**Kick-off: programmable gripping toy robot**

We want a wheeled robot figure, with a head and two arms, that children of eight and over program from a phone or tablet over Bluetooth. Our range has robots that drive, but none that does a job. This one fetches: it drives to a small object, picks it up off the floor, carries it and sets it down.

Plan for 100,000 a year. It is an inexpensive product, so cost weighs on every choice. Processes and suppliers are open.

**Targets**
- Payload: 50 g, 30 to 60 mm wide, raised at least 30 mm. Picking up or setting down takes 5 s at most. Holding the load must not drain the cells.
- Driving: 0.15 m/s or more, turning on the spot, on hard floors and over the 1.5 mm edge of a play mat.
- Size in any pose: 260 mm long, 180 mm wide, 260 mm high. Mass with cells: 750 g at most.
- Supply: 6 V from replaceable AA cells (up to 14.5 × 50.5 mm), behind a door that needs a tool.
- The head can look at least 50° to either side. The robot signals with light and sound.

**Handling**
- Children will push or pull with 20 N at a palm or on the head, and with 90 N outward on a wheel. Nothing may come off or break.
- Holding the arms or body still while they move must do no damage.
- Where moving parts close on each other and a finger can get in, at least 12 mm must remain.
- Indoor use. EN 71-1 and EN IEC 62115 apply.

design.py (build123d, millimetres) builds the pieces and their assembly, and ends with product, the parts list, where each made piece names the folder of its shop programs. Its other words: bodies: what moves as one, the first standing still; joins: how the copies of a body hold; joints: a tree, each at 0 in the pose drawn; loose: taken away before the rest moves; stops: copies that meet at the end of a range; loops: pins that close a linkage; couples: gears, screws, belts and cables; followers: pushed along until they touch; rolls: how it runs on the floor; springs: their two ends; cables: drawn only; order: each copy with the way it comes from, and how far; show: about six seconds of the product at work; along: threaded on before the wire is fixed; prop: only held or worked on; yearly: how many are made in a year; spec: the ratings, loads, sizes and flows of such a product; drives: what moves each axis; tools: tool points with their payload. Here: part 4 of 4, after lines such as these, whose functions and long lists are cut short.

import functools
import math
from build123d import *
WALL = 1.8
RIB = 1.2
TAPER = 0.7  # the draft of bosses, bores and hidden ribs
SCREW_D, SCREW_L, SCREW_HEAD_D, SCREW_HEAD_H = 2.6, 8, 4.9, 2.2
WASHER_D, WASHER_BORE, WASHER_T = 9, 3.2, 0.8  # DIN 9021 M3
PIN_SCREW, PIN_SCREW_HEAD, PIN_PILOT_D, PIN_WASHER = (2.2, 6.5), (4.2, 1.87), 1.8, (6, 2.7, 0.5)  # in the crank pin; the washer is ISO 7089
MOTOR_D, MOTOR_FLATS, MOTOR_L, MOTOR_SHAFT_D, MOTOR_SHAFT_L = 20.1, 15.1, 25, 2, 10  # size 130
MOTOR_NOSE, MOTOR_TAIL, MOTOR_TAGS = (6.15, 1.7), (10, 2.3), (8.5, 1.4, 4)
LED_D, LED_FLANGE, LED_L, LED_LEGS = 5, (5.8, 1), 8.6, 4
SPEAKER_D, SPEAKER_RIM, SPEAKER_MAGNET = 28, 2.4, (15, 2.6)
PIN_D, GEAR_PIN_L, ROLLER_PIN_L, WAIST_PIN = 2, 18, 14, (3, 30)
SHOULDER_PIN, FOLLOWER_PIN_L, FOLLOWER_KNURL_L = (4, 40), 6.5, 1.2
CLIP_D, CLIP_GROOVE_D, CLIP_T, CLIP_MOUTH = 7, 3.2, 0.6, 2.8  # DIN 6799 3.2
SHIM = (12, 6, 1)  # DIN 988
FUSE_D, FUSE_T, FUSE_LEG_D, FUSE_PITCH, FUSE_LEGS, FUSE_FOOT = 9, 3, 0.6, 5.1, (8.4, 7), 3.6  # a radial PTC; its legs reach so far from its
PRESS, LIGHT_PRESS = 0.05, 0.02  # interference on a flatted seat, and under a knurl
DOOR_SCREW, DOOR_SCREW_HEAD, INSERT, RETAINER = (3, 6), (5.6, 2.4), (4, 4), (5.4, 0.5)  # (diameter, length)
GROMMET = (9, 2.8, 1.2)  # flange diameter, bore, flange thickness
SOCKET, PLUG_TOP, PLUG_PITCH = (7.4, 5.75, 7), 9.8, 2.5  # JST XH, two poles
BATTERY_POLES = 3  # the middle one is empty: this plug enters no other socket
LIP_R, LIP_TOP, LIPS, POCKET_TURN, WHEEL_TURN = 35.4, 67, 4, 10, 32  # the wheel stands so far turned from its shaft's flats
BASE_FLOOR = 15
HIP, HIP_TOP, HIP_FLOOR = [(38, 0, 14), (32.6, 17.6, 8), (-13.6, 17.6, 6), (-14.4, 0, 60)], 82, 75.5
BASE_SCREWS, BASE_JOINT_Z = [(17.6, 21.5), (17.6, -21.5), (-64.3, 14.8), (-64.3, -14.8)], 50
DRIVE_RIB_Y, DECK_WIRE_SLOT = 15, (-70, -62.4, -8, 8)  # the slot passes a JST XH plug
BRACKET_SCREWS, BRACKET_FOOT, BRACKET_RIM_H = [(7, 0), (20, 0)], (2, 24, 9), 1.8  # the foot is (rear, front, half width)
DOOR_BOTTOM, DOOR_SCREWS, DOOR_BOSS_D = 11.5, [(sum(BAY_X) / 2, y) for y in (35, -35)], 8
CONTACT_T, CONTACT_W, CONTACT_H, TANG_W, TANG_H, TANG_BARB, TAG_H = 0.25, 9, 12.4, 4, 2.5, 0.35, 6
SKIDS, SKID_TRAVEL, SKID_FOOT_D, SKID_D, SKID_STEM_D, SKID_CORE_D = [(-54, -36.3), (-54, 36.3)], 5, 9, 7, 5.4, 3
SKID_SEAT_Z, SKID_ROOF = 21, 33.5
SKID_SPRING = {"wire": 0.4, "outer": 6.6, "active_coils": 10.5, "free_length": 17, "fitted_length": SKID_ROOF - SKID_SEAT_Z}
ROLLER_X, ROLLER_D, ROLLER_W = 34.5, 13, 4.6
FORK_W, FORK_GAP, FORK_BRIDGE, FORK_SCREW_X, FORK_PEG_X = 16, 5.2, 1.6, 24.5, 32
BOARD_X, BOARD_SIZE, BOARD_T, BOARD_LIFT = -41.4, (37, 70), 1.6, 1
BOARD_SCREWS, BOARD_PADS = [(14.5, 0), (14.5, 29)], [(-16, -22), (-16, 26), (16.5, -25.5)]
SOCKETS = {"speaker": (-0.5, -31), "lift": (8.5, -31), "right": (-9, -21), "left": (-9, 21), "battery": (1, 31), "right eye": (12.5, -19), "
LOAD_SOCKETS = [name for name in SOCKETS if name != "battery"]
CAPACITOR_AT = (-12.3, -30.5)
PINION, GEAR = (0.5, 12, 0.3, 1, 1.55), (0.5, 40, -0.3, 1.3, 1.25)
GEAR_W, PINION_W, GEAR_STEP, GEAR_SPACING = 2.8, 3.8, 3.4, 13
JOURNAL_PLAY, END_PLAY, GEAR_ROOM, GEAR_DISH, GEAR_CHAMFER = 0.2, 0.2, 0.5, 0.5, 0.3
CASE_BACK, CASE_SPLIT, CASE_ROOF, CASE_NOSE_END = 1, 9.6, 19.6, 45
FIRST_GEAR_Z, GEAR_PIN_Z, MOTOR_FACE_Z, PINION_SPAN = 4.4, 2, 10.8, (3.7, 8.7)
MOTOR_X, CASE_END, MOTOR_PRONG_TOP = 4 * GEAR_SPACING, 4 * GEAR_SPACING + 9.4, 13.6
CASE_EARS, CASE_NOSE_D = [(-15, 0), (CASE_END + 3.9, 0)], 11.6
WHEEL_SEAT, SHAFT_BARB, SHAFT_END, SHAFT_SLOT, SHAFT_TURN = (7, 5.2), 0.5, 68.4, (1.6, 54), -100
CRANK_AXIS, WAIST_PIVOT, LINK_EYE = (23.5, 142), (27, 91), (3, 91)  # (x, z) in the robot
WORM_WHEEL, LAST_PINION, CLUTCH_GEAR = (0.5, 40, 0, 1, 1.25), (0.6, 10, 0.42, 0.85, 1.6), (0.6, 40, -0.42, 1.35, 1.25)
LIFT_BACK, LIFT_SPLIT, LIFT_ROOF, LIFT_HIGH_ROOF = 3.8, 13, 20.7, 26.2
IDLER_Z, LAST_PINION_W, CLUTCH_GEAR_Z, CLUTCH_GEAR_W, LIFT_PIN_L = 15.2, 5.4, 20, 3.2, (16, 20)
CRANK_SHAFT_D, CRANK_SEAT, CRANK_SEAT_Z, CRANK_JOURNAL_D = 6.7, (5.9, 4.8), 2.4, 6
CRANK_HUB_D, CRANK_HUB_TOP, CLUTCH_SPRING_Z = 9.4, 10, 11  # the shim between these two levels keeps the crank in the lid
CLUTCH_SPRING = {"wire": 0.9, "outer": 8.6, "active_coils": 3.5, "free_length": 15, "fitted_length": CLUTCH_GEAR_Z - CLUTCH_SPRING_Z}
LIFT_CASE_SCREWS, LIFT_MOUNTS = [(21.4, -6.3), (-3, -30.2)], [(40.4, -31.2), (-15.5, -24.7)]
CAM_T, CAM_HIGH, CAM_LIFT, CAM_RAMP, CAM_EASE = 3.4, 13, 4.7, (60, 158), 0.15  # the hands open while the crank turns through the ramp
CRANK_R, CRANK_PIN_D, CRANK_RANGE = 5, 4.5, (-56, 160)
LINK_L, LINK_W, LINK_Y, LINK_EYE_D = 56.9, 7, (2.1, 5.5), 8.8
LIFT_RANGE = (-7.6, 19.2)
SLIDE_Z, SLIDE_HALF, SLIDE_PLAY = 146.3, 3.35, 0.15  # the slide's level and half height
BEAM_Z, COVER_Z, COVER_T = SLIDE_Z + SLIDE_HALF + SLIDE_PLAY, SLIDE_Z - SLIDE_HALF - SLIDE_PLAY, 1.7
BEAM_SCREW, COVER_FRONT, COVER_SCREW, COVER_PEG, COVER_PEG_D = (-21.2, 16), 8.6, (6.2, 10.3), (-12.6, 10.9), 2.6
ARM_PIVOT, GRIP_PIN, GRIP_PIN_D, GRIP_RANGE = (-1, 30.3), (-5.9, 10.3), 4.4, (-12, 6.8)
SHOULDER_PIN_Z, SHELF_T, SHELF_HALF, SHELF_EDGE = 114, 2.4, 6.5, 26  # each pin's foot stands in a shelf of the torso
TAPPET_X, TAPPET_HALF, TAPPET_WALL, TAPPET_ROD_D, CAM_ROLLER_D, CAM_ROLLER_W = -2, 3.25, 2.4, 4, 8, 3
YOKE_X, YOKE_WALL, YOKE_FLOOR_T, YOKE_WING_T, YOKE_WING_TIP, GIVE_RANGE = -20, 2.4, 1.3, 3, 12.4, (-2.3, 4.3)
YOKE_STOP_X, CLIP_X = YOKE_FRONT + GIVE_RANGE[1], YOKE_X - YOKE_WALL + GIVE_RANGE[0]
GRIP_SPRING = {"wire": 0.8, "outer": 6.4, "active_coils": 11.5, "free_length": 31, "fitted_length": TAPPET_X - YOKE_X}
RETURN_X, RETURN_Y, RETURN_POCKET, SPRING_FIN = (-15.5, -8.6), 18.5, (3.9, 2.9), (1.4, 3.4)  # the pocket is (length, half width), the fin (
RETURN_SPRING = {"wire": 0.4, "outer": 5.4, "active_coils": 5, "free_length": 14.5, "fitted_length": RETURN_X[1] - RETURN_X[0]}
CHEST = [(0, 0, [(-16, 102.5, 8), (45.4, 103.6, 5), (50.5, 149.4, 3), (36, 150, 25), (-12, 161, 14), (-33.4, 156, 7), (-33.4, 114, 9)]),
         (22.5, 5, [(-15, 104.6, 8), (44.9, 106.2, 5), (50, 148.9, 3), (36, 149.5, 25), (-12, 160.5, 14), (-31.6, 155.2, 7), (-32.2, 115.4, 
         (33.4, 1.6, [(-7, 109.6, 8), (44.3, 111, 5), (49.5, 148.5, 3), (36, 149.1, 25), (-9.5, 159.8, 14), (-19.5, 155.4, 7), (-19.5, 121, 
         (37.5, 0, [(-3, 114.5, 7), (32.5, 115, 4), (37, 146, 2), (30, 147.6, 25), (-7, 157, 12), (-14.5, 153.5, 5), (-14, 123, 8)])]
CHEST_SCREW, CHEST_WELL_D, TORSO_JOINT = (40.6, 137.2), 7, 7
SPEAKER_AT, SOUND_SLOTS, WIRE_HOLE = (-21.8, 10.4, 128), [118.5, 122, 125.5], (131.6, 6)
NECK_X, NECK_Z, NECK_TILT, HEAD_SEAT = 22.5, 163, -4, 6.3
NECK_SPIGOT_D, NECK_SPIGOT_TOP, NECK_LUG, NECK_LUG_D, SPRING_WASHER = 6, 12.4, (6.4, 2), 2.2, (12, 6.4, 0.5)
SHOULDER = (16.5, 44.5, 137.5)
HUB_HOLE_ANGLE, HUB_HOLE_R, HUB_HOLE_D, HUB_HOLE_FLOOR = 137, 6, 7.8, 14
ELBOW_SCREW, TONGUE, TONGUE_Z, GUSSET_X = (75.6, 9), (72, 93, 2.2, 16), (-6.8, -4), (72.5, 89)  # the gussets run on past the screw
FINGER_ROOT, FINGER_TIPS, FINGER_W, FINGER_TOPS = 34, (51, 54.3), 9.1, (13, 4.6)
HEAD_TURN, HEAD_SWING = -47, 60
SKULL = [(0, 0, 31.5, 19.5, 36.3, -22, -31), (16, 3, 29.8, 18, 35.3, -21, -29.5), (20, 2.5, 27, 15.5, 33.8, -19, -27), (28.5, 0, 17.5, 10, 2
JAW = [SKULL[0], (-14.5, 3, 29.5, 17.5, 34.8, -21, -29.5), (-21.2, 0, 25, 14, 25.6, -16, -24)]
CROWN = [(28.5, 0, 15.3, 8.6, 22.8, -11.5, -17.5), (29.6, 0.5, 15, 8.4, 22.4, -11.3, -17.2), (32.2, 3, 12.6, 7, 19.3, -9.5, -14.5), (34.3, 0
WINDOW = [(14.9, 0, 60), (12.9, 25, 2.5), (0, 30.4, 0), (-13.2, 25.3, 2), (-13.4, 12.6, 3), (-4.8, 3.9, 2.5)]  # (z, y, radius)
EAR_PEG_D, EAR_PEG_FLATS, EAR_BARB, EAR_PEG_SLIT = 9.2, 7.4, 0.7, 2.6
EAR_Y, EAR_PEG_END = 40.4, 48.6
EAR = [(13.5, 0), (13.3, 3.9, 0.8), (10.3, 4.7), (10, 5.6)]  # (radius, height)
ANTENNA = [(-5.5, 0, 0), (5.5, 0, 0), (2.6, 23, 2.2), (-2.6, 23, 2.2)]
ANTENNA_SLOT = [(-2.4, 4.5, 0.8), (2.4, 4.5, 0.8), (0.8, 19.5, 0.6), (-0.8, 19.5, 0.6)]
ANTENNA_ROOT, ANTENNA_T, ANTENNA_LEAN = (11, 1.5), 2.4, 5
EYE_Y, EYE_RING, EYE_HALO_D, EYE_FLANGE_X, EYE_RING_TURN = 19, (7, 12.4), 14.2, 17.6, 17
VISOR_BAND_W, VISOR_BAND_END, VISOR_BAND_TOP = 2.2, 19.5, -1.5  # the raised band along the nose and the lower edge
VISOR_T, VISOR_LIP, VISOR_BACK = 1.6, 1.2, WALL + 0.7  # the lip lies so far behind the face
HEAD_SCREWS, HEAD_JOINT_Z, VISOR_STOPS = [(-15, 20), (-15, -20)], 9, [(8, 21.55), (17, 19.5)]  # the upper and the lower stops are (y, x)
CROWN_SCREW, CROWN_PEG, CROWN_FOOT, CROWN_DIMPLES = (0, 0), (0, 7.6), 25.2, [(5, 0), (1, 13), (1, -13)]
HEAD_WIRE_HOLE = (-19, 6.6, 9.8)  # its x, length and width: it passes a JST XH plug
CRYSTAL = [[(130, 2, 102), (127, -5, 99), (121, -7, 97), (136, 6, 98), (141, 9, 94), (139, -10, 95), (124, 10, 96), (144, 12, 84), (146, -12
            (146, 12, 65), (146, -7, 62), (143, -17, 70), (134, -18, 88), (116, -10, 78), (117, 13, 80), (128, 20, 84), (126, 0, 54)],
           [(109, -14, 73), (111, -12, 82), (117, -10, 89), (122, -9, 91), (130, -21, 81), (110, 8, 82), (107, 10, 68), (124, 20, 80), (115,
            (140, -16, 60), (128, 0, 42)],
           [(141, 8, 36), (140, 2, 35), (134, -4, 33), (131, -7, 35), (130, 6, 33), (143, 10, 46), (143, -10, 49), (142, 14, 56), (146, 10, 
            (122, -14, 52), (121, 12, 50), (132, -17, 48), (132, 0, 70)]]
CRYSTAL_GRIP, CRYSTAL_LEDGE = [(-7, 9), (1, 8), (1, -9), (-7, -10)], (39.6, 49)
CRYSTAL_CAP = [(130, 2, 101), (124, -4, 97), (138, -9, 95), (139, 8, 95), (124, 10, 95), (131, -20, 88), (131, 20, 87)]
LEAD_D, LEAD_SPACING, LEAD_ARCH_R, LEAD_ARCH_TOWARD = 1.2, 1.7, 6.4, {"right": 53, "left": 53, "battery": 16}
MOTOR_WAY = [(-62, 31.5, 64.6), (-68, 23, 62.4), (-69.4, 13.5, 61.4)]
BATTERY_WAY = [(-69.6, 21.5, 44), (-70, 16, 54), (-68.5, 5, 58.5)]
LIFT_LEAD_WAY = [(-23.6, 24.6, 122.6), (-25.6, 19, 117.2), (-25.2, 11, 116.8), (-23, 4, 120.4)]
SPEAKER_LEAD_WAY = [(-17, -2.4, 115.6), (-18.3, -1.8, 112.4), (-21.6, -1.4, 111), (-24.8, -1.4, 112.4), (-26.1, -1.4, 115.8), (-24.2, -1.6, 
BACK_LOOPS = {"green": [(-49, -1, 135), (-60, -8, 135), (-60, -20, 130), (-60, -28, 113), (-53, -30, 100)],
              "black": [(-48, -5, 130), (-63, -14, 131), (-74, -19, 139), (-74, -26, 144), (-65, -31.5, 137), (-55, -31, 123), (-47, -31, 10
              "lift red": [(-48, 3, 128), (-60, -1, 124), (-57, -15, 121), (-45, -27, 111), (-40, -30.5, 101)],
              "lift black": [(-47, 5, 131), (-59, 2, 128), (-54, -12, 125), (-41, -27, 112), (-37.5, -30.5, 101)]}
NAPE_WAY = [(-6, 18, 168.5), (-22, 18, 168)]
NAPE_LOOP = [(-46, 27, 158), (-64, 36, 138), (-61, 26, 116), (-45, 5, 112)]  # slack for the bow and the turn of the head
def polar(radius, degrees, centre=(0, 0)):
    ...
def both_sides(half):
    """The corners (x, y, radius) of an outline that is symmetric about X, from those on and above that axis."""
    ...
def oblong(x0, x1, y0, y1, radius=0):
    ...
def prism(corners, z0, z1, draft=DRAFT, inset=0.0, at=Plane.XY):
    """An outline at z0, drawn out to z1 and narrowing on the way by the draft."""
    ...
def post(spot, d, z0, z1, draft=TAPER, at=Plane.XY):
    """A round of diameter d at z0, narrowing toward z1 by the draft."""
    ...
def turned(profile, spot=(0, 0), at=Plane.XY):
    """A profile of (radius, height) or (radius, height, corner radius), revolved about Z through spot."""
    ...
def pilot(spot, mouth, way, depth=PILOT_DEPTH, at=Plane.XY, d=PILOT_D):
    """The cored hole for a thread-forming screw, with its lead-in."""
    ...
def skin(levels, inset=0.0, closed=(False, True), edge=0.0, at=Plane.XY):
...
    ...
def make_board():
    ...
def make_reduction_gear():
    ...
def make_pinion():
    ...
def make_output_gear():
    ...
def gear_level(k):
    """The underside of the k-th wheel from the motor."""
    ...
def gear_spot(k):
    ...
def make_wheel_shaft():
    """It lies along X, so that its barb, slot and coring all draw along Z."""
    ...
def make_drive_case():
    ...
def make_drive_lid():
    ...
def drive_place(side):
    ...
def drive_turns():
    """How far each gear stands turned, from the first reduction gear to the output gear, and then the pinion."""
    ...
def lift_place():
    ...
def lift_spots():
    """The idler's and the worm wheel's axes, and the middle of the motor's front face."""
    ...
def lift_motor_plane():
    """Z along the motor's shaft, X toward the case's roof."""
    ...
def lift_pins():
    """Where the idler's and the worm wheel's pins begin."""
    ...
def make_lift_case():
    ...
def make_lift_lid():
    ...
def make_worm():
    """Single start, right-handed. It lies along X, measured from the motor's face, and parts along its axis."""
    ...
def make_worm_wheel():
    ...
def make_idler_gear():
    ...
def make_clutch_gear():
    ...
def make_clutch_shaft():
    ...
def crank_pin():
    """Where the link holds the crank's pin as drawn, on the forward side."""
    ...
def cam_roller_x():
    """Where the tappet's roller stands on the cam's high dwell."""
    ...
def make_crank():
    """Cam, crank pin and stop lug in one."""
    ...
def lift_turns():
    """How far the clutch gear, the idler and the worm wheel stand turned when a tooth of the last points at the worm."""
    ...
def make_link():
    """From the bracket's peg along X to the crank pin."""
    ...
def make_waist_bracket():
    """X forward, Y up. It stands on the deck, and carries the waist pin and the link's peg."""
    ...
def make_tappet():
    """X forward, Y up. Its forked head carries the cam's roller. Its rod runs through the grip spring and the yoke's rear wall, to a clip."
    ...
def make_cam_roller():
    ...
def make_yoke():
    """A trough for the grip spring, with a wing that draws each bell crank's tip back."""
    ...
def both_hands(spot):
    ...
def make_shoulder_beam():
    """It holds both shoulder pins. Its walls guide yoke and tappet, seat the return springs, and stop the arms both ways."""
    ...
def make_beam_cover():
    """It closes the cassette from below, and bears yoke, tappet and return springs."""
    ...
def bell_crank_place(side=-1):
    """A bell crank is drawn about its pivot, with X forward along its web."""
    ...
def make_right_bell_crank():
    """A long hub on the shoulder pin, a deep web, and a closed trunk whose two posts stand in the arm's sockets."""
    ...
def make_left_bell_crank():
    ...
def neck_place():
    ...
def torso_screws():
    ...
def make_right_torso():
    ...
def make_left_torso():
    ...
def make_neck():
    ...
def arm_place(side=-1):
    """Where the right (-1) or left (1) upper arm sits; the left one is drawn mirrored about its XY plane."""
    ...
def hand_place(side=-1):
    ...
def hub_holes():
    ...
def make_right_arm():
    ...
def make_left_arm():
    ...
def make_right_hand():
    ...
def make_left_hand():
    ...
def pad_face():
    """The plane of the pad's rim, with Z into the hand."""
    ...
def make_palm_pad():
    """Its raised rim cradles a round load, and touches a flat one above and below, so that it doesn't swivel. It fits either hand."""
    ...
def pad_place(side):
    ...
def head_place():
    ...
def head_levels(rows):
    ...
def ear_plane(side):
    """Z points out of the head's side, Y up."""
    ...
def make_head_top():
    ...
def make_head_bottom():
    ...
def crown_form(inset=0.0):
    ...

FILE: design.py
def make_crown():
    base, top = CROWN[0][0], CROWN[-1][0]
    with BuildPart() as crown:
        add(crown_form())
        add(crown_form(1.5), mode=Mode.SUBTRACT)
        add([screw_boss(CROWN_SCREW, CROWN_FOOT, top - 1), post(CROWN_PEG, 2.6, base - 1.6, top - 1, -TAPER)])
        add(pilot(CROWN_SCREW, CROWN_FOOT, 1), mode=Mode.SUBTRACT)
        add([post(spot, 2.4, base, top + 1, 0) - crown_form(0.4) for spot in CROWN_DIMPLES], mode=Mode.SUBTRACT)
    return crown.part


@functools.cache
def visor_skin(inset):
    """The face's own surface, carried smoothly across the seam. The visor is drawn with Z forward and Y up."""
    rows = [(-15.2, 0, *JAW[1][2:]), (0, 16, *SKULL[0][2:]), (16.8, 0, *SKULL[1][2:])]
    return Plane.YZ.location.inverse() * skin(head_levels(rows), inset, (False, False))


def visor_prism(inset, draft=0.0):
    return prism([(y, z, r) for z, y, r in both_sides(WINDOW)], 8, 40, draft, inset)


def make_visor():
    with BuildPart() as visor:
        add(visor_skin(-0.5) & visor_prism(0.05, TAPER))
        add(visor_skin(VISOR_BACK) & visor_prism(-VISOR_LIP))
        add(visor_skin(VISOR_T - 0.5) & visor_prism(VISOR_T + 0.05, TAPER), mode=Mode.SUBTRACT)
        add(visor_skin(VISOR_BACK + RIB), mode=Mode.SUBTRACT)
        band = (visor_prism(0.7) - visor_prism(VISOR_BAND_W + 0.4)) & prism(oblong(-VISOR_BAND_END, VISOR_BAND_END, -20, VISOR_BAND_TOP), 15, 35, 0)
        add((band & visor_skin(-1)) - visor_skin(0))
        for side in (1, -1):
            eye = (side * EYE_Y, 0)
            slit = prism(bar(polar(9, EYE_RING_TURN * side, eye), polar(-9, EYE_RING_TURN * side, eye), 1.1), 15, 35, 0)
            ring = post(eye, EYE_RING[1], 15, 35, 0) - post(eye, EYE_RING[0], 15, 35, 0) - slit
            add([(ring & visor_skin(-1.6)) - visor_skin(0), (post(eye, EYE_HALO_D, 15, 35, 0) & visor_skin(-0.8)) - visor_skin(0)])
            add(post(eye, LED_D + 3, EYE_FLANGE_X + LED_FLANGE[1], 30, -0.7) & visor_skin(0))
            add(post(eye, LED_D + 0.1, EYE_FLANGE_X + LED_FLANGE[1] - 0.1, 35), mode=Mode.SUBTRACT)
    return visor.part


def ear_room(grow=0.0):
    return turned([(EAR_PEG_D / 2 + 1.7 - grow, 0), (EAR[0][0] - 1.7 + grow, 0), (EAR[0][0] - 1.9 + grow, 2.4 + grow), (8.4, 3.8 + grow), (EAR_PEG_D / 2 + 1.8 - grow, 3.8 + grow)])


def antenna_place():
    return Pos(0, *ANTENNA_ROOT) * Rot(-ANTENNA_LEAN, 0, 0)


def make_ear():
    """It is soft: the antenna bends aside under a knock, and the bore grips the head's peg."""
    with BuildPart() as ear:
        add(turned([(0, 0), *EAR, (0, EAR[-1][1])]))
        add(antenna_place() * (prism(ANTENNA, 0, ANTENNA_T, ANTENNA_LEAN + 1) - prism(ANTENNA_SLOT, 0, ANTENNA_T, -ANTENNA_LEAN - 1)))
        add(ear_room(), mode=Mode.SUBTRACT)
        add(double_d(EAR_PEG_D - 0.3, EAR_PEG_FLATS - 0.3, EAR[-1][1], 0, -1), mode=Mode.SUBTRACT)
    return ear.part


def make_crystal():
    palms = [tuple((pad_place(side) * pad_face() * Pos(x, -side * y, -0.02)).position) for x, y in CRYSTAL_GRIP for side in (1, -1)]
    ledges = [tuple((hand_place(side) * Pos(x, 2 * FINGER_W + 0.01, -side * 1.2)).position) for x in CRYSTAL_LEDGE for side in (1, -1)]
    with BuildPart() as crystal:
        for k, corners in enumerate(CRYSTAL):
            ConvexPolyhedron(corners + palms * (k == 1))
        ConvexPolyhedron(CRYSTAL_CAP + ledges)
    return crystal.part


SIDES, SIDE_NAMES = (-1, 1), ("right", "left")
PROFILE, ALONG_X = Plane.XZ.location, Rot(0, -90, 0)  # for pieces drawn with Y up, and for those that lie along X


def seat(frame, spot, z, way=1):
    """A screw's or washer's place: way is the side of the face on which its head lies."""
    return frame * Pos(spot[0], spot[1], z) * Rot(0 if way > 0 else 180, 0, 0)


def washer_places():
    return [*[seat(Pos(), spot, SKID_ROOF + WALL) for spot in SKIDS], seat(PROFILE, LINK_EYE, LINK_Y[1] + 0.3), seat(neck_place(), (0, 0), NECK_SPIGOT_TOP)]


def pin_washer_place():
    return seat(lift_place(), crank_pin(), -LINK_Y[1] - END_PLAY, -1)


def screw_places():
    right, left, link, neck = (place * Pos(0, 0, WASHER_T) for place in washer_places())
    places = {"base": [seat(Pos(), spot, BASE_JOINT_Z - WALL, -1) for spot in BASE_SCREWS],
              "fork": [seat(Pos(), (FORK_SCREW_X, 0), BASE_FLOOR - FORK_BRIDGE, -1)],
              "bracket": [seat(Pos(), spot, HIP_FLOOR - WALL, -1) for spot in BRACKET_SCREWS],
              "board": [seat(board_place(), spot, BOARD_T) for spot in BOARD_SCREWS],
              "lift case": [seat(lift_place(), spot, LIFT_SPLIT - WALL, -1) for spot in LIFT_CASE_SCREWS],
              "lift mount": [seat(lift_place(), spot, LIFT_SPLIT, -1) for spot in LIFT_MOUNTS],
              "crank": [seat(lift_place(), (0, 0), CRANK_SEAT_Z - WALL, -1)],
              "torso": [seat(PROFILE, spot, TORSO_JOINT + WALL) for spot, _ in torso_screws()],
              "head": [seat(head_place(), spot, HEAD_JOINT_Z - WALL, -1) for spot in HEAD_SCREWS],
              "crown": [seat(head_place(), CROWN_SCREW, CROWN_FOOT - WALL, -1)],
              "cover": [seat(Pos(), spot, COVER_Z - COVER_T, -1) for spot in both_hands(COVER_SCREW)],
              "beam": [seat(Pos(), BEAM_SCREW, BEAM_Z + WALL)],
              "right skid": [right], "left skid": [left], "link": [link], "neck": [neck]}
    for side, name in zip(SIDES, SIDE_NAMES):
        places[f"{name} drive"] = [seat(drive_place(side), spot, CASE_SPLIT + WALL) for spot in CASE_EARS]
        places[f"{name} shoulder"] = [seat(arm_place(side), spot, -side * HUB_HOLE_FLOOR, -side) for spot in hub_holes()]
        places[f"{name} elbow"] = [seat(arm_place(side), ELBOW_SCREW, -side * TONGUE_Z[0], side)]
    return places


def screws(*uses):
    """The copies of the screw that serve these uses."""
    every = [use for use, places in screw_places().items() for _ in places]
    return [f"Screw-{n}" for n, use in enumerate(every, 1) if use in uses]


def wheel_place(side):
    return drive_place(side) * Rot(0, 0, SHAFT_TURN)


def gear_place(side, k):
    return drive_place(side) * Pos(*gear_spot(k), gear_level(k)) * Rot(0, 0, drive_turns()[k])


def motor_places():
    return [*[drive_place(side) * Pos(MOTOR_X, 0, MOTOR_FACE_Z) * Rot(180, 0, 0) for side in SIDES], lift_place() * lift_motor_plane().location]


def lift_gear_places():
    """Clutch gear, idler and worm wheel."""
    spots, levels = [(0, 0), *lift_spots()[:2]], (CLUTCH_GEAR_Z, IDLER_Z, LIFT_SPLIT - GEAR_W / 2)
    return [lift_place() * Pos(*spot, z) * Rot(0, 0, turn) for spot, z, turn in zip(spots, levels, lift_turns())]


def crank_pin_at():
    return (lift_place() * Pos(*crank_pin())).position


def link_place():
    pin = crank_pin_at()
    return PROFILE * Pos(*LINK_EYE, LINK_Y[0]) * Rot(0, 0, math.degrees(math.atan2(pin.Z - LINK_EYE[1], pin.X - LINK_EYE[0])))


def led_place(side):
    return head_place() * Plane.YZ.location * Pos(side * EYE_Y, 0, EYE_FLANGE_X)


def socket_place(name):
    return board_place() * Pos(*SOCKETS[name], BOARD_T)


def speaker_place():
    x, y, z = SPEAKER_AT
    return Pos(x, -y, z) * Plane.YZ.location


def grommet_place():
    return Pos(CHEST[0][2][-1][0] + WALL / 2 + 0.1, 0, WIRE_HOLE[0]) * Plane.YZ.location


def xyz(place, *local):
    return [round(v, 4) for v in (place * Pos(*local)).position]


def heading(place, *local):
    return [round(v, 5) for v in (place * Pos(*local)).position - place.position]


def lead(colour, *stops):
    """A lead through stops (body, point) or (body, point, direction); one without a direction runs on between its neighbours."""
    points = [Vector(*stop[1]) for stop in stops]
    onward = lambda k: (points[k] - points[k - 1]).normalized() + (points[k + 1] - points[k]).normalized()
    ways = [Vector(*stop[2]) if len(stop) > 2 else onward(k) for k, stop in enumerate(stops)]
    return {"d": LEAD_D, "finish": f"{colour} plastic", "through": [[stop[0], [round(v, 2) for v in p], [round(v, 3) for v in w.normalized()]]
                                                                    for stop, p, w in zip(stops, points, ways)]}


def into_plug(name, pole):
    place = socket_place(name)
    return "base", xyz(place, pole * outer_pole(socket_poles(name)), 0, PLUG_TOP - 1), heading(place, 0, 0, -1)


def out_of_deck(name, pole, y):
    """Up through the deck's slot at y, low over the board, and in a tight arch into a plug."""
    x, plug, side = sum(DECK_WIRE_SLOT[:2]) / 2, into_plug(name, pole), math.copysign(1, SOCKETS[name][1])
    r, place, toward = LEAD_ARCH_R, socket_place(name), side * LEAD_ARCH_TOWARD[name]
    arch = lambda out, up: xyz(place, *polar(-out, toward, (pole * outer_pole(socket_poles(name)), 0)), PLUG_TOP + up)
    way = [(x + 0.6, y + side, 75), *[(x + 2.6 + pole, 15, 82.6)] * (name == "battery"), arch(2.3 * r, -0.2)]
    return [("base", (x, y, 69), (0, 0, 1)), *[("base", p) for p in way], ("base", arch(r, r - 1), heading(place, *polar(1, toward), 0)), plug]


def out_of_back(y, z):
    return [("chest", xyz(grommet_place(), y * LEAD_D / 2, z * LEAD_D / 2, way * (WALL / 2 + GROMMET[2])), (-1, 0, 0)) for way in (1, -1)]


def leads():
    cables, tag = [], (MOTOR_FLATS / 2 + MOTOR_TAGS[1], 2.5, MOTOR_TAGS[2] / 2 - MOTOR_L)
    for pole, colour in ((-1, "red"), (1, "black")):
        terminal = xyz(fuse_place(), 0.6 - FUSE_LEGS[1], FUSE_PITCH / 2, FUSE_LEG_D / 2) if pole < 0 else xyz(contact_places()[3], 0, CONTACT_H + TAG_H, CONTACT_T / 2)
        cables.append(lead(colour, ("base", terminal, (0, 0, 1)), *[("base", (x, -pole * y, z)) for x, y, z in BATTERY_WAY],
                           *out_of_deck("battery", pole, -pole * LEAD_SPACING / 2)))
        for side, name, motor in zip(SIDES, SIDE_NAMES, motor_places()):
            way = [("base", (x, side * y, z + pole * LEAD_SPACING / 2)) for x, y, z in MOTOR_WAY]
            cables.append(lead(colour, ("base", xyz(motor, tag[0], -side * pole * tag[1], tag[2]), heading(motor, 1, 0, 0)), *way,
                               *out_of_deck(name, pole, side * (4.4 + pole * LEAD_SPACING / 2))))
        motor, shift = motor_places()[2], pole * LEAD_SPACING / 2
        cables.append(lead(colour, ("chest", xyz(motor, tag[0] + 0.5, pole * tag[1], tag[2]), (-0.3, 0.6, -0.75)), *[("chest", (x + shift, y, z)) for x, y, z in LIFT_LEAD_WAY],
                           *out_of_back(1, pole), *[("base", p) for p in BACK_LOOPS[f"lift {colour}"]], into_plug("lift", pole)))
        colour = "green" if pole < 0 else "black"
        cables.append(lead(colour, ("chest", xyz(speaker_place(), 7 + pole, -6 + pole, SPEAKER_RIM + LEAD_D / 2), (0.2, 0.2, -1)),
                           *[("chest", (x, y + shift, z)) for x, y, z in SPEAKER_LEAD_WAY], *out_of_back(-1, -pole),
                           *[("base", p) for p in BACK_LOOPS[colour]], into_plug("speaker", pole)))
    head, hx = head_place(), HEAD_WIRE_HOLE[0]
    for k, (side, pole, colour) in enumerate(((-1, -1, "black"), (-1, 1, "red"), (1, -1, "green"), (1, 1, "white"))):
        across, plug = (k - 1.5) * LEAD_SPACING, into_plug(f"{SIDE_NAMES[side > 0]} eye", pole)
        cables.append(lead(colour, ("head", xyz(led_place(side), pole * PLUG_PITCH / 2, 0, -LED_LEGS), heading(head, -1, 0, 0)), ("head", xyz(head, -6, 4 * across, -4)),
                           ("head", xyz(head, hx + pole * LEAD_SPACING / 2, side * LEAD_SPACING / 2, -21.5), heading(head, -0.45, 0, -1)),
                           *[("chest", (x, y + across, z)) for x, y, z in NAPE_WAY], *[("base", (x - across, y + across, z)) for x, y, z in NAPE_LOOP],
                           ("base", xyz(socket_place(f"{SIDE_NAMES[side > 0]} eye"), pole * PLUG_PITCH / 2, 3, PLUG_TOP + 12)), plug))
    return cables


if __name__ == "__main__":
    screw, washer, cell, led = make_screw(), make_ring(WASHER_D, WASHER_BORE, WASHER_T), make_cell(), make_led()
    motor, motor_shaft, socket, plug = make_motor(), make_motor_shaft(), make_socket(), make_plug()
    drive_case, drive_lid, gear_pin, pinion = make_drive_case(), make_drive_lid(), make_pin(PIN_D, GEAR_PIN_L), make_pinion()
    reduction_gear, output_gear, wheel_shaft = make_reduction_gear(), make_output_gear(), make_wheel_shaft()
    wheel, tyre, front_bridge, ear, return_spring = make_wheel(), make_tyre(), make_front_bridge(), make_ear(), make_spring(RETURN_SPRING)
    insert, door_screw, retainer = make_insert(), make_door_screw(), make_ring(RETAINER[0], DOOR_SCREW[0] - LIGHT_PRESS, RETAINER[1])
    skid, skid_spring, shoulder_pin, palm_pad = make_skid(), make_spring(SKID_SPRING), make_knurled_pin(*SHOULDER_PIN), make_palm_pad()
    assembly = Compound(children=[
        Pos(0, 0, 0) * make_tub(),  # Tub-1
        Pos(0, 0, 0) * make_deck(),  # Deck-1
        Pos(0, 0, 0) * make_door(),  # Battery door-1
        *[seat(Pos(), spot, BASE_FLOOR + RETAINER[1], -1) * insert for spot in DOOR_SCREWS],  # Insert
        *[seat(Pos(), spot, BASE_FLOOR - WALL, -1) * door_screw for spot in DOOR_SCREWS],  # Door screw
        *[seat(Pos(), spot, BASE_FLOOR) * retainer for spot in DOOR_SCREWS],  # Retainer
        *[place * front_bridge for place in contact_places()[:2]],  # Front bridge
        contact_places()[2] * make_rear_bridge(),  # Rear bridge-1
        contact_places()[3] * make_minus_contact(),  # Minus contact-1
        contact_places()[4] * make_plus_contact(),  # Plus contact-1

        fuse_place() * make_fuse(),  # Fuse-1
        *[place * cell for place in cell_places()],  # Cell
        *[Pos(*spot) * skid for spot in SKIDS],  # Skid
        *[Pos(*spot, SKID_SEAT_Z) * skid_spring for spot in SKIDS],  # Skid spring
        PROFILE * make_fork(),  # Fork-1
        PROFILE * Pos(ROLLER_X, ROLLER_D / 2, 0) * make_roller(),  # Roller-1
        PROFILE * Pos(ROLLER_X, ROLLER_D / 2, -ROLLER_PIN_L / 2) * make_knurled_pin(PIN_D, ROLLER_PIN_L),  # Roller pin-1
        board_place() * make_board(),  # Board-1
        *[socket_place(name) * socket for name in LOAD_SOCKETS],  # Socket
        *[socket_place(name) * plug for name in LOAD_SOCKETS],  # Plug
        socket_place("battery") * make_socket(BATTERY_POLES),  # Battery socket-1
        socket_place("battery") * make_plug(BATTERY_POLES),  # Battery plug-1
        board_place() * Pos(*CAPACITOR_AT, BOARD_T) * make_capacitor(),  # Capacitor-1
        *[place * motor for place in motor_places()],  # Motor
        *[place * motor_shaft for place in motor_places()],  # Motor shaft
        *[drive_place(side) * drive_case for side in SIDES],  # Drive case
        *[drive_place(side) * drive_lid for side in SIDES],  # Drive lid
        *[drive_place(side) * Pos(*gear_spot(k), GEAR_PIN_Z) * gear_pin for side in SIDES for k in range(3)],  # Gear pin
        *[drive_place(side) * Pos(MOTOR_X, 0, PINION_SPAN[0]) * Rot(0, 0, drive_turns()[4]) * pinion for side in SIDES],  # Pinion
        *[gear_place(side, k) * reduction_gear for side in SIDES for k in range(3)],  # Reduction gear
        *[gear_place(side, 3) * output_gear for side in SIDES],  # Output gear
        *[wheel_place(side) * ALONG_X * wheel_shaft for side in SIDES],  # Wheel shaft
        *[wheel_place(side) * Rot(0, 0, WHEEL_TURN) * wheel for side in SIDES],  # Wheel
        *[wheel_place(side) * tyre for side in SIDES],  # Tyre
        PROFILE * make_waist_bracket(),  # Waist bracket-1
        PROFILE * Pos(*WAIST_PIVOT, -WAIST_PIN[1] / 2) * make_pin(*WAIST_PIN),  # Waist pin-1
        link_place() * make_link(),  # Link-1
        PROFILE * make_right_torso(),  # Right torso-1
        PROFILE * make_left_torso(),  # Left torso-1
        speaker_place() * make_speaker(),  # Speaker-1
        grommet_place() * make_grommet(),  # Grommet-1
        lift_place() * make_lift_case(),  # Lift case-1
        lift_place() * make_lift_lid(),  # Lift lid-1
        lift_place() * Pos(*lift_pins()[0]) * make_pin(PIN_D, LIFT_PIN_L[1]),  # Idler pin-1
        lift_place() * Pos(*lift_pins()[1]) * make_pin(PIN_D, LIFT_PIN_L[0]),  # Worm wheel pin-1
        motor_places()[2] * Rot(0, 0, 90) * ALONG_X * make_worm(),  # Worm-1
        lift_gear_places()[2] * make_worm_wheel(),  # Worm wheel-1
        lift_gear_places()[1] * make_idler_gear(),  # Idler gear-1
        lift_gear_places()[0] * make_clutch_gear(),  # Clutch gear-1
        lift_place() * Rot(0, 0, lift_turns()[0]) * make_clutch_shaft(),  # Clutch shaft-1
        lift_place() * Pos(0, 0, CLUTCH_SPRING_Z) * make_spring(CLUTCH_SPRING),  # Clutch spring-1
        lift_place() * Pos(0, 0, CRANK_HUB_TOP) * make_ring(*SHIM),  # Thrust shim-1
        lift_place() * make_crank(),  # Crank-1
        pin_washer_place() * make_ring(*PIN_WASHER),  # Crank pin washer-1
        pin_washer_place() * Pos(0, 0, PIN_WASHER[2]) * make_screw(PIN_SCREW, PIN_SCREW_HEAD),  # Crank pin screw-1
        Pos(0, 0, 0) * make_shoulder_beam(),  # Shoulder beam-1
        Pos(0, 0, 0) * make_beam_cover(),  # Beam cover-1
        *[Pos(*spot, SHOULDER_PIN_Z) * shoulder_pin for spot in both_hands(ARM_PIVOT)],  # Shoulder pin
        PROFILE * make_tappet(),  # Tappet-1
        PROFILE * Pos(cam_roller_x(), SLIDE_Z, 0) * make_cam_roller(),  # Cam roller-1
        PROFILE * Pos(cam_roller_x(), SLIDE_Z, -FOLLOWER_PIN_L / 2) * make_knurled_pin(PIN_D, FOLLOWER_PIN_L, FOLLOWER_KNURL_L),  # Follower pin-1
        Pos(CLIP_X - CLIP_T, 0, SLIDE_Z) * Rot(0, 90, 0) * make_clip(),  # Clip-1
        Pos(0, 0, 0) * make_yoke(),  # Yoke-1
        Pos(YOKE_X, 0, SLIDE_Z) * Rot(0, 90, 0) * make_spring(GRIP_SPRING),  # Grip spring-1
        *[Pos(RETURN_X[0], side * RETURN_Y, SLIDE_Z) * Rot(0, 90, 0) * return_spring for side in SIDES],  # Return spring
        bell_crank_place(-1) * make_right_bell_crank(),  # Right bell crank-1
        bell_crank_place(1) * make_left_bell_crank(),  # Left bell crank-1
        arm_place(-1) * make_right_arm(),  # Right arm-1
        arm_place(1) * make_left_arm(),  # Left arm-1
        hand_place(-1) * make_right_hand(),  # Right hand-1
        hand_place(1) * make_left_hand(),  # Left hand-1
        *[pad_place(side) * palm_pad for side in SIDES],  # Palm pad
        neck_place() * Plane.YZ.location * make_neck(),  # Neck-1
        neck_place() * Pos(0, 0, NECK_SPIGOT_TOP - SPRING_WASHER[2]) * make_ring(*SPRING_WASHER),  # Spring washer-1
        head_place() * make_head_bottom(),  # Head bottom-1
        head_place() * make_head_top(),  # Head top-1
        head_place() * make_crown(),  # Crown-1
        head_place() * Plane.YZ.location * make_visor(),  # Visor-1
        *[led_place(side) * led for side in SIDES],  # Eye lamp
        *[head_place() * ear_plane(side).location * Pos(0, 0, EAR_Y) * ear for side in SIDES],  # Ear
        *[place * washer for place in washer_places()],  # Washer
        *[place * screw for places in screw_places().values() for place in places],  # Screw
        Pos(0, 0, 0) * make_crystal(),  # Crystal-1
    ])


DARK, PALE, WHITE, ORANGE = "#45484c plastic", "#c4c2c2 plastic", "#eeeeee plastic", "#dd4e28 rubber"
UP, DOWN, LEFT, RIGHT, FORWARD, BACKWARD = [0, 0, 1], [0, 0, -1], [0, 1, 0], [0, -1, 0], [1, 0, 0], [-1, 0, 0]
MOTOR = "brushed DC motor size 130, 6 V, 7500 rpm, 3 mN m and 0.9 A stalled, with varistor and knurled shaft"
MADE = [("ABS", DARK, ["Tub", "Deck", "Battery door", "Drive case", "Drive lid", "Right arm", "Left arm", "Head top", "Head bottom"]),
        ("ABS", PALE, ["Fork", "Right torso", "Left torso", "Right hand", "Left hand", "Lift case", "Lift lid", "Beam cover"]),
        ("ABS", WHITE, ["Wheel", "Crown"]),
        ("acetal (POM)", WHITE, ["Pinion", "Reduction gear", "Output gear", "Worm wheel", "Clutch gear", "Crank", "Yoke"]),
        ("acetal (POM)", PALE, ["Roller", "Wheel shaft", "Neck"]),
        ("acetal (POM)", DARK, ["Skid"]),
        ("PA6", WHITE, ["Worm", "Idler gear", "Clutch shaft", "Link", "Tappet", "Cam roller"]),
        ("PA6-GF30", PALE, ["Shoulder beam", "Waist bracket"]),
        ("PA6-GF30", DARK, ["Right bell crank", "Left bell crank"]),
        ("TPE", ORANGE, ["Tyre", "Ear", "Palm pad"]), ("FR4", "green", ["Board"]),
        ("PC", "#f7b000 plastic", ["Visor"]),  # it is translucent amber
        ("spring steel", "nickel", ["Front bridge", "Rear bridge", "Plus contact", "Minus contact"]),
        ("spring steel", "steel", ["Clutch spring", "Grip spring", "Return spring", "Skid spring"])]


def made_pieces():
    pieces = {name: {"folder": name.lower().replace(" ", "_"), "material": material, "finish": finish} for material, finish, names in MADE for name in names}
    for name in ("Front bridge", "Rear bridge", "Minus contact"):
        pieces[name]["flexible"] = True
    return pieces


def copies(name, count, first=1):
    return [f"{name}-{n}" for n in range(first, first + count)]


def hinge(name, on, moves, at, axis=LEFT, **more):
    return {"name": name, "type": "hinge", "on": on, "moves": moves, "at": list(at), "axis": list(axis), **more}


def put(what, way=None, travel=30, **more):
    return {"put": what if isinstance(what, list) else [what], **({"from": list(way), "travel": travel} if way else {}), **more}


def group(name, *steps):
    return {"group": name, "steps": list(steps)}


def wheel_train(side):
    """Joint name, copies and axis of each turning part of a wheel drive, from the wheel back to the motor."""
    name, n = SIDE_NAMES[side > 0], 1 + (side > 0)
    gears = [(f"{name} gear {k + 1}", [f"Reduction gear-{3 * n - 2 + k}"], xyz(gear_place(side, k), 0, 0, GEAR_W)) for k in (2, 1, 0)]
    return [(f"{name} wheel", [f"Output gear-{n}", f"Wheel shaft-{n}", f"Wheel-{n}", f"Tyre-{n}"], xyz(drive_place(side), 0, 0, CASE_ROOF + 10)), *gears,
            (f"{name} rotor", [f"Pinion-{n}", f"Motor shaft-{n}"], xyz(motor_places()[n - 1], 0, 0, 0))]


def wheel_drive_steps(side):
    name, n, out = SIDE_NAMES[side > 0], 1 + (side > 0), [0, side, 0]
    back = [0, -side, 0]
    return [group(f"{name} drive", put(f"Drive lid-{n}"), put(copies("Gear pin", 3, 3 * n - 2), out), *[put(gear, out) for gear in copies("Reduction gear", 3, 3 * n - 2)],
                  group(f"{name} axle", put(f"Wheel shaft-{n}"), put(f"Output gear-{n}", back, 20)), put(f"@{name} axle", out),
                  group(f"{name} motor", put([f"Motor-{n}", f"Motor shaft-{n}"]), put(f"Pinion-{n}", back, 10)), put(f"@{name} motor", out),
                  put(f"Drive case-{n}", out, 70), put(screws(f"{name} drive"), out, 40)),
            put(f"@{name} drive", UP, 60)]


def wheel_steps(side):
    name, n, out = SIDE_NAMES[side > 0], 1 + (side > 0), [0, side, 0]
    return [group(f"{name} tyred wheel", put(f"Wheel-{n}"), put(f"Tyre-{n}", out)), put(f"@{name} tyred wheel", out)]


def arm_steps(side):
    name, place = SIDE_NAMES[side > 0], arm_place(side)
    out, inward = heading(place, 0, 0, -side), heading(place, 0, 0, side)
    return [group(f"{name} limb", put(f"{name.title()} arm-1"), put(f"{name.title()} hand-1", heading(place, 1, 0, 0)), put(screws(f"{name} elbow"), inward),
                  put(f"Palm pad-{1 + (side > 0)}", heading(pad_place(side), *DOWN))),
            put(f"@{name} limb", out, 50), put(screws(f"{name} shoulder"), out)]


def head_steps():
    up, down, back = (heading(head_place(), *way) for way in (UP, DOWN, (-1, 0, 0)))
    return group("head", put("Head bottom-1"), put("Neck-1", down), put("Spring washer-1", up, 40), put("Washer-4", up, 40), put(screws("neck"), up, 40),
                 group("eyes", put("Visor-1"), put(copies("Eye lamp", 2), back)), put("@eyes", up, 40),
                 group("skull", put("Head top-1"), put("Crown-1", up), put(screws("crown"), down, 40)), put("@skull", up, 40), put(screws("head"), down, 50))


def skid_steps(side):
    name, n = SIDE_NAMES[side > 0], 1 + (side > 0)
    return [group(f"{name} plunger", put(f"Skid-{n}"), put(f"Skid spring-{n}", UP)), put(f"@{name} plunger", DOWN, 40), put(f"Washer-{n}", UP), put(screws(f"{name} skid"), UP)]


def lift_drive_steps():
    return group("lift drive", put("Lift case-1"), put(["Idler pin-1", "Worm wheel pin-1"], RIGHT), put("Clutch shaft-1", RIGHT), put("Clutch gear-1", RIGHT),
                 put("Idler gear-1", RIGHT), group("lift motor", put(["Motor-3", "Motor shaft-3"]), put("Worm-1", heading(motor_places()[2], *UP), 15)), put("@lift motor", RIGHT),
                 put("Worm wheel-1", RIGHT), put("Clutch spring-1", RIGHT), put("Thrust shim-1", RIGHT), put("Lift lid-1", RIGHT), put(screws("lift case"), RIGHT),
                 put("Crank-1", RIGHT), put(screws("crank"), RIGHT), put("Link-1", RIGHT), put("Crank pin washer-1", RIGHT), put("Crank pin screw-1", RIGHT))


def cassette_steps():
    """The clip holds the grip spring in the slide. The beam lies on its back, and takes the rest before the cover closes it."""
    slide = group("slide", put("Tappet-1"), put("Cam roller-1", FORWARD), put("Follower pin-1", RIGHT), put("Grip spring-1", BACKWARD, 35), put("Yoke-1", BACKWARD, 35), put("Clip-1", UP))
    return group("cassette", put("Shoulder beam-1"), put(copies("Shoulder pin", 2), DOWN), put(["Right bell crank-1", "Left bell crank-1"], DOWN, 45), put(copies("Return spring", 2), DOWN),
                 slide, put("@slide", DOWN, 45), put("Beam cover-1", DOWN, 45), put(screws("cover"), DOWN, 45))


def torso_steps():
    works = group("works", lift_drive_steps(), put("@lift drive"), cassette_steps(), put("@cassette", UP, 50), put(screws("beam"), UP))
    return group("torso", put("Left torso-1"), put("Waist pin-1", RIGHT), put("Waist bracket-1", RIGHT),
                 works, put("@works", RIGHT, 80), put(screws("lift mount"), RIGHT, 50), put("Washer-3", RIGHT), put(screws("link"), RIGHT),
                 head_steps(), put("@head", RIGHT, 60), put("Grommet-1", RIGHT),
                 group("right shell", put("Right torso-1"), put("Speaker-1", LEFT, 40)), put("@right shell", RIGHT, 70), put(screws("torso"), RIGHT, 40))


WHEEL_TRAINS = [wheel_train(side) for side in SIDES]
CONTACTS = [*copies("Front bridge", 2), "Rear bridge-1", "Minus contact-1", "Plus contact-1"]
HEADERS, PLUGS = [*copies("Socket", len(LOAD_SOCKETS)), "Battery socket-1"], [*copies("Plug", len(LOAD_SOCKETS)), "Battery plug-1"]
STAGE = -GEAR[1] / PINION[1]
BOARD_UP = heading(board_place(), *UP)
RELEASE = [(CAM_RAMP[0] + 8, 0, 0.8), (CAM_RAMP[0] + 51, GIVE_RANGE[0], 0.8)]
SET_DOWN_AND_PICK_UP = [*RELEASE, (CRANK_RANGE[1], GIVE_RANGE[0], 0.8), *reversed(RELEASE)]

product = {
    "name": "Programmable gripping toy robot",
    "yearly": 100000,
    "pieces": {
        **made_pieces(),
        "Screw": {"bought": f"TAPPING {SCREW_D}x{SCREW_L}"},
        "Door screw": {"bought": f"ISO7045 M{DOOR_SCREW[0]}x{DOOR_SCREW[1]}"},
        "Insert": {"bought": f"INSERT M{DOOR_SCREW[0]}x{INSERT[1]}"},
        "Retainer": {"bought": "plastic retaining washer for M3", "finish": WHITE, "material": "PA6", "grams": 0.01},
        "Grommet": {"bought": "split strain-relief grommet for a 6 mm hole, 2.8 bore", "finish": "black rubber", "material": "TPE", "grams": 0.2},
        "Washer": {"bought": "DIN 9021 wide washer M3", "finish": "zinc steel", "material": "steel", "grams": 0.35},
        "Spring washer": {"bought": "curved spring washer 6.4 x 12 x 0.2, free height 1.1, 12 N at 0.5", "finish": "steel", "material": "spring steel", "grams": 0.1},
        "Crank pin screw": {"bought": f"TAPPING {PIN_SCREW[0]}x{PIN_SCREW[1]}"},
        "Crank pin washer": {"bought": "ISO7089 M2.5"},
        "Thrust shim": {"bought": f"DIN 988 shim ring {SHIM[1]} x {SHIM[0]} x {SHIM[2]}", "finish": "steel", "material": "steel", "grams": 0.67},
        "Clip": {"bought": f"DIN6799 {CLIP_GROOVE_D}"},
        "Shoulder pin": {"bought": f"steel axle {SHOULDER_PIN[0]} x {SHOULDER_PIN[1]}, knurled at one end", "finish": "nickel", "material": "steel", "grams": 3.9},
        "Follower pin": {"bought": f"steel axle {PIN_D} x {FOLLOWER_PIN_L}, knurled at one end", "finish": "nickel", "material": "steel", "grams": 0.16},
        "Fuse": {"bought": "radial PTC resettable fuse 30 V, 1.35 A hold, 2.7 A trip", "finish": "#d8a520 plastic", "grams": 0.4},
        "Gear pin": {"bought": f"ISO2338 {PIN_D}x{GEAR_PIN_L}"},
        "Roller pin": {"bought": f"steel axle {PIN_D} x {ROLLER_PIN_L}, knurled at one end", "finish": "nickel", "material": "steel", "grams": 0.35},
        "Idler pin": {"bought": f"ISO2338 {PIN_D}x{LIFT_PIN_L[1]}"},
        "Worm wheel pin": {"bought": f"ISO2338 {PIN_D}x{LIFT_PIN_L[0]}"},
        "Waist pin": {"bought": f"ISO2338 {WAIST_PIN[0]}x{WAIST_PIN[1]}"},
        "Cell": {"bought": "CELL AA", "grams": 23},
        "Eye lamp": {"bought": "LED 5", "finish": "#f03010 plastic"},
        "Motor": {"bought": MOTOR, "finish": "zinc steel", "material": "steel", "grams": 16},
        "Motor shaft": {"bought": MOTOR, "finish": "steel", "material": "steel", "grams": 0.9},
        "Speaker": {"bought": "loudspeaker 28 mm 32 ohm 0.25 W", "finish": "black plastic", "grams": 5},
        "Socket": {"bought": "JST XH header B2B-XH-A, 3 A", "finish": WHITE, "material": "PA6", "grams": 0.25},
        "Plug": {"bought": "JST XH plug XHP-2 with crimp contacts, 3 A", "finish": WHITE, "material": "PA6", "grams": 0.25},
        "Battery socket": {"bought": "JST XH header B3B-XH-A, 3 A", "finish": WHITE, "material": "PA6", "grams": 0.35},
        "Battery plug": {"bought": "JST XH plug XHP-3 with two crimp contacts, 3 A", "finish": WHITE, "material": "PA6", "grams": 0.3},
        "Capacitor": {"bought": "electrolytic capacitor 220 uF 10 V, 6.3 x 9", "finish": "black plastic", "grams": 0.5},
        "Crystal": {"bought": "hollow play crystal", "finish": "#12836a plastic", "grams": 40, "prop": True},
    },
    "bodies": {
        "base": ["Tub-1"],
        **{name: parts for train in WHEEL_TRAINS for name, parts, _ in train},
        "roller": ["Roller-1"],
        **{f"{name} skid": [f"Skid-{n}", f"Skid spring-{n}", f"Washer-{n}", *screws(f"{name} skid")] for n, name in enumerate(SIDE_NAMES, 1)},
        "chest": ["Right torso-1", "Left torso-1", "Waist pin-1", "Speaker-1", "Grommet-1", "Lift case-1", "Lift lid-1", "Idler pin-1", "Worm wheel pin-1", "Motor-3",
                  "Shoulder beam-1", "Beam cover-1", *copies("Shoulder pin", 2), *copies("Return spring", 2), "Neck-1", "Spring washer-1", "Washer-4",
                  *screws("lift case", "lift mount", "torso", "cover", "beam", "neck")],
        "lift rotor": ["Worm-1", "Motor shaft-3"],
        "worm wheel": ["Worm wheel-1"],
        "idler": ["Idler gear-1"],
        # At an overload the clutch gear ratchets on its shaft
        "crank": ["Crank-1", "Clutch shaft-1", "Clutch gear-1", "Clutch spring-1", "Thrust shim-1", "Crank pin washer-1", "Crank pin screw-1", *screws("crank")],
        "link": ["Link-1"],
        "tappet": ["Tappet-1", "Follower pin-1", "Clip-1"],
        "cam roller": ["Cam roller-1"],
        "yoke": ["Yoke-1", "Grip spring-1"],
        **{f"{name} arm": [f"{name.title()} {part}-1" for part in ("bell crank", "arm", "hand")] + [f"Palm pad-{n}", *screws(f"{name} shoulder", f"{name} elbow")]
           for n, name in enumerate(SIDE_NAMES, 1)},
        "head": ["Head bottom-1", "Head top-1", "Crown-1", "Visor-1", *copies("Eye lamp", 2), *copies("Ear", 2), *screws("head", "crown")],
        "crystal": ["Crystal-1"],
    },
    "joins": [
        *[[f"{a}-{n}", f"{b}-{n}", how] for n in (1, 2)
          for a, b, how in (("Pinion", "Motor shaft", "press"), ("Output gear", "Wheel shaft", "press"), ("Wheel", "Wheel shaft", "snap"))],
        *[[f"Tyre-{n}", f"Wheel-{n}", "snap"] for n in (1, 2)],  # stretched over the lips, it grips the rim between them
        ["Worm-1", "Motor shaft-3", "press"],
        ["Roller pin-1", "Fork-1", "press"],
        ["Follower pin-1", "Tappet-1", "press"],
        *[[pin, "Shoulder beam-1", "press"] for pin in copies("Shoulder pin", 2)],
        *[[f"Palm pad-{n}", f"{name.title()} hand-1", "press"] for n, name in enumerate(SIDE_NAMES, 1)],
        ["Fuse-1", "Plus contact-1", "solder"],
        *[[contact, "Tub-1", "snap"] for contact in CONTACTS],  # the barbs cut their way through the slots
        *[[insert, "Tub-1", "press"] for insert in copies("Insert", 2)],  # melted in
        *[[f"Retainer-{n}", f"Door screw-{n}", "press"] for n in (1, 2)],
        *[[part, "Board-1", "solder"] for part in (*HEADERS, "Capacitor-1")],
        *[[plug, socket, "press"] for plug, socket in zip(PLUGS, HEADERS)],
        *[[lamp, "Visor-1", "press"] for lamp in copies("Eye lamp", 2)],
        *[[ear, shell, "snap"] for ear in copies("Ear", 2) for shell in ("Head top-1", "Head bottom-1")],
    ],
    "joints": [
        *[hinge(name, "base", name, at) for train in WHEEL_TRAINS for name, _, at in train],
        hinge("roller", "base", "roller", (ROLLER_X, 0, ROLLER_D / 2)),
        *[{"name": f"{name} skid", "type": "slide", "on": "base", "moves": f"{name} skid", "at": [*spot, BASE_FLOOR + 3], "axis": UP, "range": [0, SKID_TRAVEL]}
          for name, spot in zip(SIDE_NAMES, SKIDS)],
        hinge("lift", "base", "chest", (WAIST_PIVOT[0], 0, WAIST_PIVOT[1]), range=list(LIFT_RANGE)),
        hinge("link", "base", "link", xyz(link_place(), 0, 0, 1)),
        # The grip spring relaxes against its clip before the hands open
        hinge("crank", "chest", "crank", xyz(lift_place(), 0, 0, LIFT_BACK + 2), range=list(CRANK_RANGE), after={"give": GIVE_RANGE[0]}),
        hinge("idler", "chest", "idler", xyz(lift_gear_places()[1], 0, 0, GEAR_W)),
        hinge("worm wheel", "chest", "worm wheel", xyz(lift_gear_places()[2], 0, 0, GEAR_W)),
        hinge("lift rotor", "chest", "lift rotor", xyz(motor_places()[2], 0, 0, 0), heading(motor_places()[2], *UP)),
        {"name": "grip", "type": "slide", "on": "chest", "moves": "tappet", "at": [TAPPET_X, 0, SLIDE_Z], "axis": FORWARD, "range": [0, CAM_LIFT]},
        hinge("cam roller", "tappet", "cam roller", (cam_roller_x(), 0, SLIDE_Z)),
        {"name": "give", "type": "slide", "on": "tappet", "moves": "yoke", "at": [TAPPET_X, 0, SLIDE_Z], "axis": FORWARD, "range": list(GIVE_RANGE)},
        *[hinge(f"{name} arm", "chest", f"{name} arm", (ARM_PIVOT[0], side * ARM_PIVOT[1], SHOULDER[2]), (0, 0, -side), range=list(GRIP_RANGE))
          for side, name in zip(SIDES, SIDE_NAMES)],
        hinge("neck", "chest", "head", xyz(neck_place(), 0, 0, HEAD_SEAT + 2), heading(neck_place(), *UP), range=[-HEAD_SWING - HEAD_TURN, HEAD_SWING - HEAD_TURN],
              holds_by=["Spring washer-1", "Head bottom-1"]),
        {"name": "crystal", "type": "slide", "on": "chest", "moves": "crystal", "at": xyz(hand_place() * pad_face(), *CRYSTAL_GRIP[0], 0), "axis": UP, "range": [0, 50], "loose": True},
    ],
    "stops": [
        *[{"joint": "crank", "at": end, "between": ["Crank-1", "Lift lid-1"]} for end in CRANK_RANGE],
        *[{"joint": "give", "at": end, "between": ["Yoke-1", stop]} for end, stop in zip(GIVE_RANGE, ("Clip-1", "Shoulder beam-1"))],
        *[{"joint": f"{name} skid", "at": end, "between": [f"{part}-{n}", "Tub-1"]} for n, name in enumerate(SIDE_NAMES, 1) for end, part in ((0, "Washer"), (SKID_TRAVEL, "Skid"))],
        *[{"joint": "neck", "at": way * HEAD_SWING - HEAD_TURN, "between": ["Head bottom-1", "Neck-1"]} for way in SIDES],
    ],
    "loops": [{"between": ["link", "crank"], "at": xyz(link_place(), LINK_L, 0, 1), "axis": LEFT}],
    "couples": [
        *[{"follows": fast[0], "drive": slow[0], "ratio": STAGE, "between": [fast[1][0], slow[1][0]]} for train in WHEEL_TRAINS for slow, fast in zip(train, train[1:])],
        {"follows": "idler", "drive": "crank", "ratio": -CLUTCH_GEAR[1] / LAST_PINION[1], "between": ["Idler gear-1", "Clutch gear-1"]},
        {"follows": "worm wheel", "drive": "idler", "ratio": STAGE, "between": ["Worm wheel-1", "Idler gear-1"]},
        {"follows": "lift rotor", "drive": "worm wheel", "ratio": WORM_WHEEL[1], "between": ["Worm-1", "Worm wheel-1"]},
    ],
    "followers": [
        {"joint": "grip", "between": ["Cam roller-1", "Crank-1"], "toward": 1},
        *[{"joint": f"{name} arm", "between": [f"{name.title()} bell crank-1", "Yoke-1"], "toward": -1} for name in SIDE_NAMES],
    ],
    "springs": [
        {"copy": "Grip spring-1", "from": ["yoke", [YOKE_X, 0, SLIDE_Z]], "to": ["tappet", [TAPPET_X, 0, SLIDE_Z]]},
        *[{"copy": f"Return spring-{n}", "from": ["chest", [RETURN_X[0], side * RETURN_Y, SLIDE_Z]], "to": [f"{name} arm", [RETURN_X[1], side * RETURN_Y, SLIDE_Z]]}
          for n, side, name in zip((1, 2), SIDES, SIDE_NAMES)],
        *[{"copy": f"Skid spring-{n}", "from": [f"{name} skid", [*spot, SKID_SEAT_Z]], "to": ["base", [*spot, SKID_ROOF]]} for n, spot, name in zip((1, 2), SKIDS, SIDE_NAMES)],
    ],
    "rolls": {"along": FORWARD, "wheels": [["right wheel", "Tyre-1"], ["left wheel", "Tyre-2"], ["roller", "Roller-1"]]},
    "drives": [
        *[{"joint": f"{name} wheel", "by": [f"Motor-{n}", f"Motor shaft-{n}"], "rated": 0.055, "peak": 0.2, "speed": 330} for n, name in enumerate(SIDE_NAMES, 1)],
        {"joint": "crank", "by": ["Motor-3", "Motor shaft-3"], "rated": 0.133, "peak": 0.29, "speed": 67},
    ],
    # The two hands share a payload of 50 g
    "tools": [{"on": f"{name.title()} hand-1", "at": xyz(hand_place(side), FINGER_ROOT, 0, 0), "payload_kg": 0.025} for side, name in zip(SIDES, SIDE_NAMES)],
    # Wheel motors (0.9 A stalled): one bridge of a DRV8833 each, limited to 0.74 A, by the red and black leads through the deck's slot.
    # Lift motor (0.9 A stalled): the second bridge of the right DRV8833, by the red and black leads through the grommet in the back; its worm is the brake.
    # The controller reads that bridge's shunt, and ends each stroke when the current rises at the crank's stop.
    # Speaker: PAM8302A amplifier, by the green and black leads through the same grommet.
    # Eye lamps (8 mA): two outputs of the Bluetooth module, each through a resistor, by the four leads from the nape.
    "cables": leads(),
    "order": [
        put("Tub-1"), put(copies("Insert", 2), DOWN), put(CONTACTS, DOWN), put("Fuse-1", UP), *[step for side in SIDES for step in skid_steps(side)],
        group("caster", put("Fork-1"), put("Roller-1", DOWN), put("Roller pin-1", RIGHT)), put("@caster", DOWN), put(screws("fork"), DOWN),
        *[step for side in SIDES for step in wheel_drive_steps(side)],
        group("top", put("Deck-1"),
              group("electronics", put("Board-1"), put([*HEADERS, "Capacitor-1"], BOARD_UP)), put("@electronics", BOARD_UP), put(screws("board"), BOARD_UP),
              torso_steps(), put("@torso", UP), put(screws("bracket"), DOWN, 50)),
        put("@top", UP, 50), put(screws("base"), DOWN, 50), put(PLUGS, BOARD_UP, 12),
        put(copies("Cell", 4), DOWN), group("door", put("Battery door-1"), put(copies("Door screw", 2), DOWN), put(copies("Retainer", 2), UP)), put("@door", DOWN),
        *[step for side in SIDES for step in wheel_steps(side) + arm_steps(side)],
        *[put(f"Ear-{n}", heading(head_place(), 0, side, 0)) for n, side in enumerate(SIDES, 1)],
        put("Crystal-1", UP, 50),
    ],
    "show": [
        {"light": True, "move": {"neck": -HEAD_TURN, "roll": 120}, "seconds": 1.2},
        *[{"move": {"crank": crank, "give": give}, "seconds": seconds} for crank, give, seconds in SET_DOWN_AND_PICK_UP],
        {"move": {"crank": CRANK_RANGE[0]}, "seconds": 1.8},
        {"move": {"roll": 0, "neck": 0}, "seconds": 1},
    ],
    "spec": {"grams": 640, "volts": 6},
}
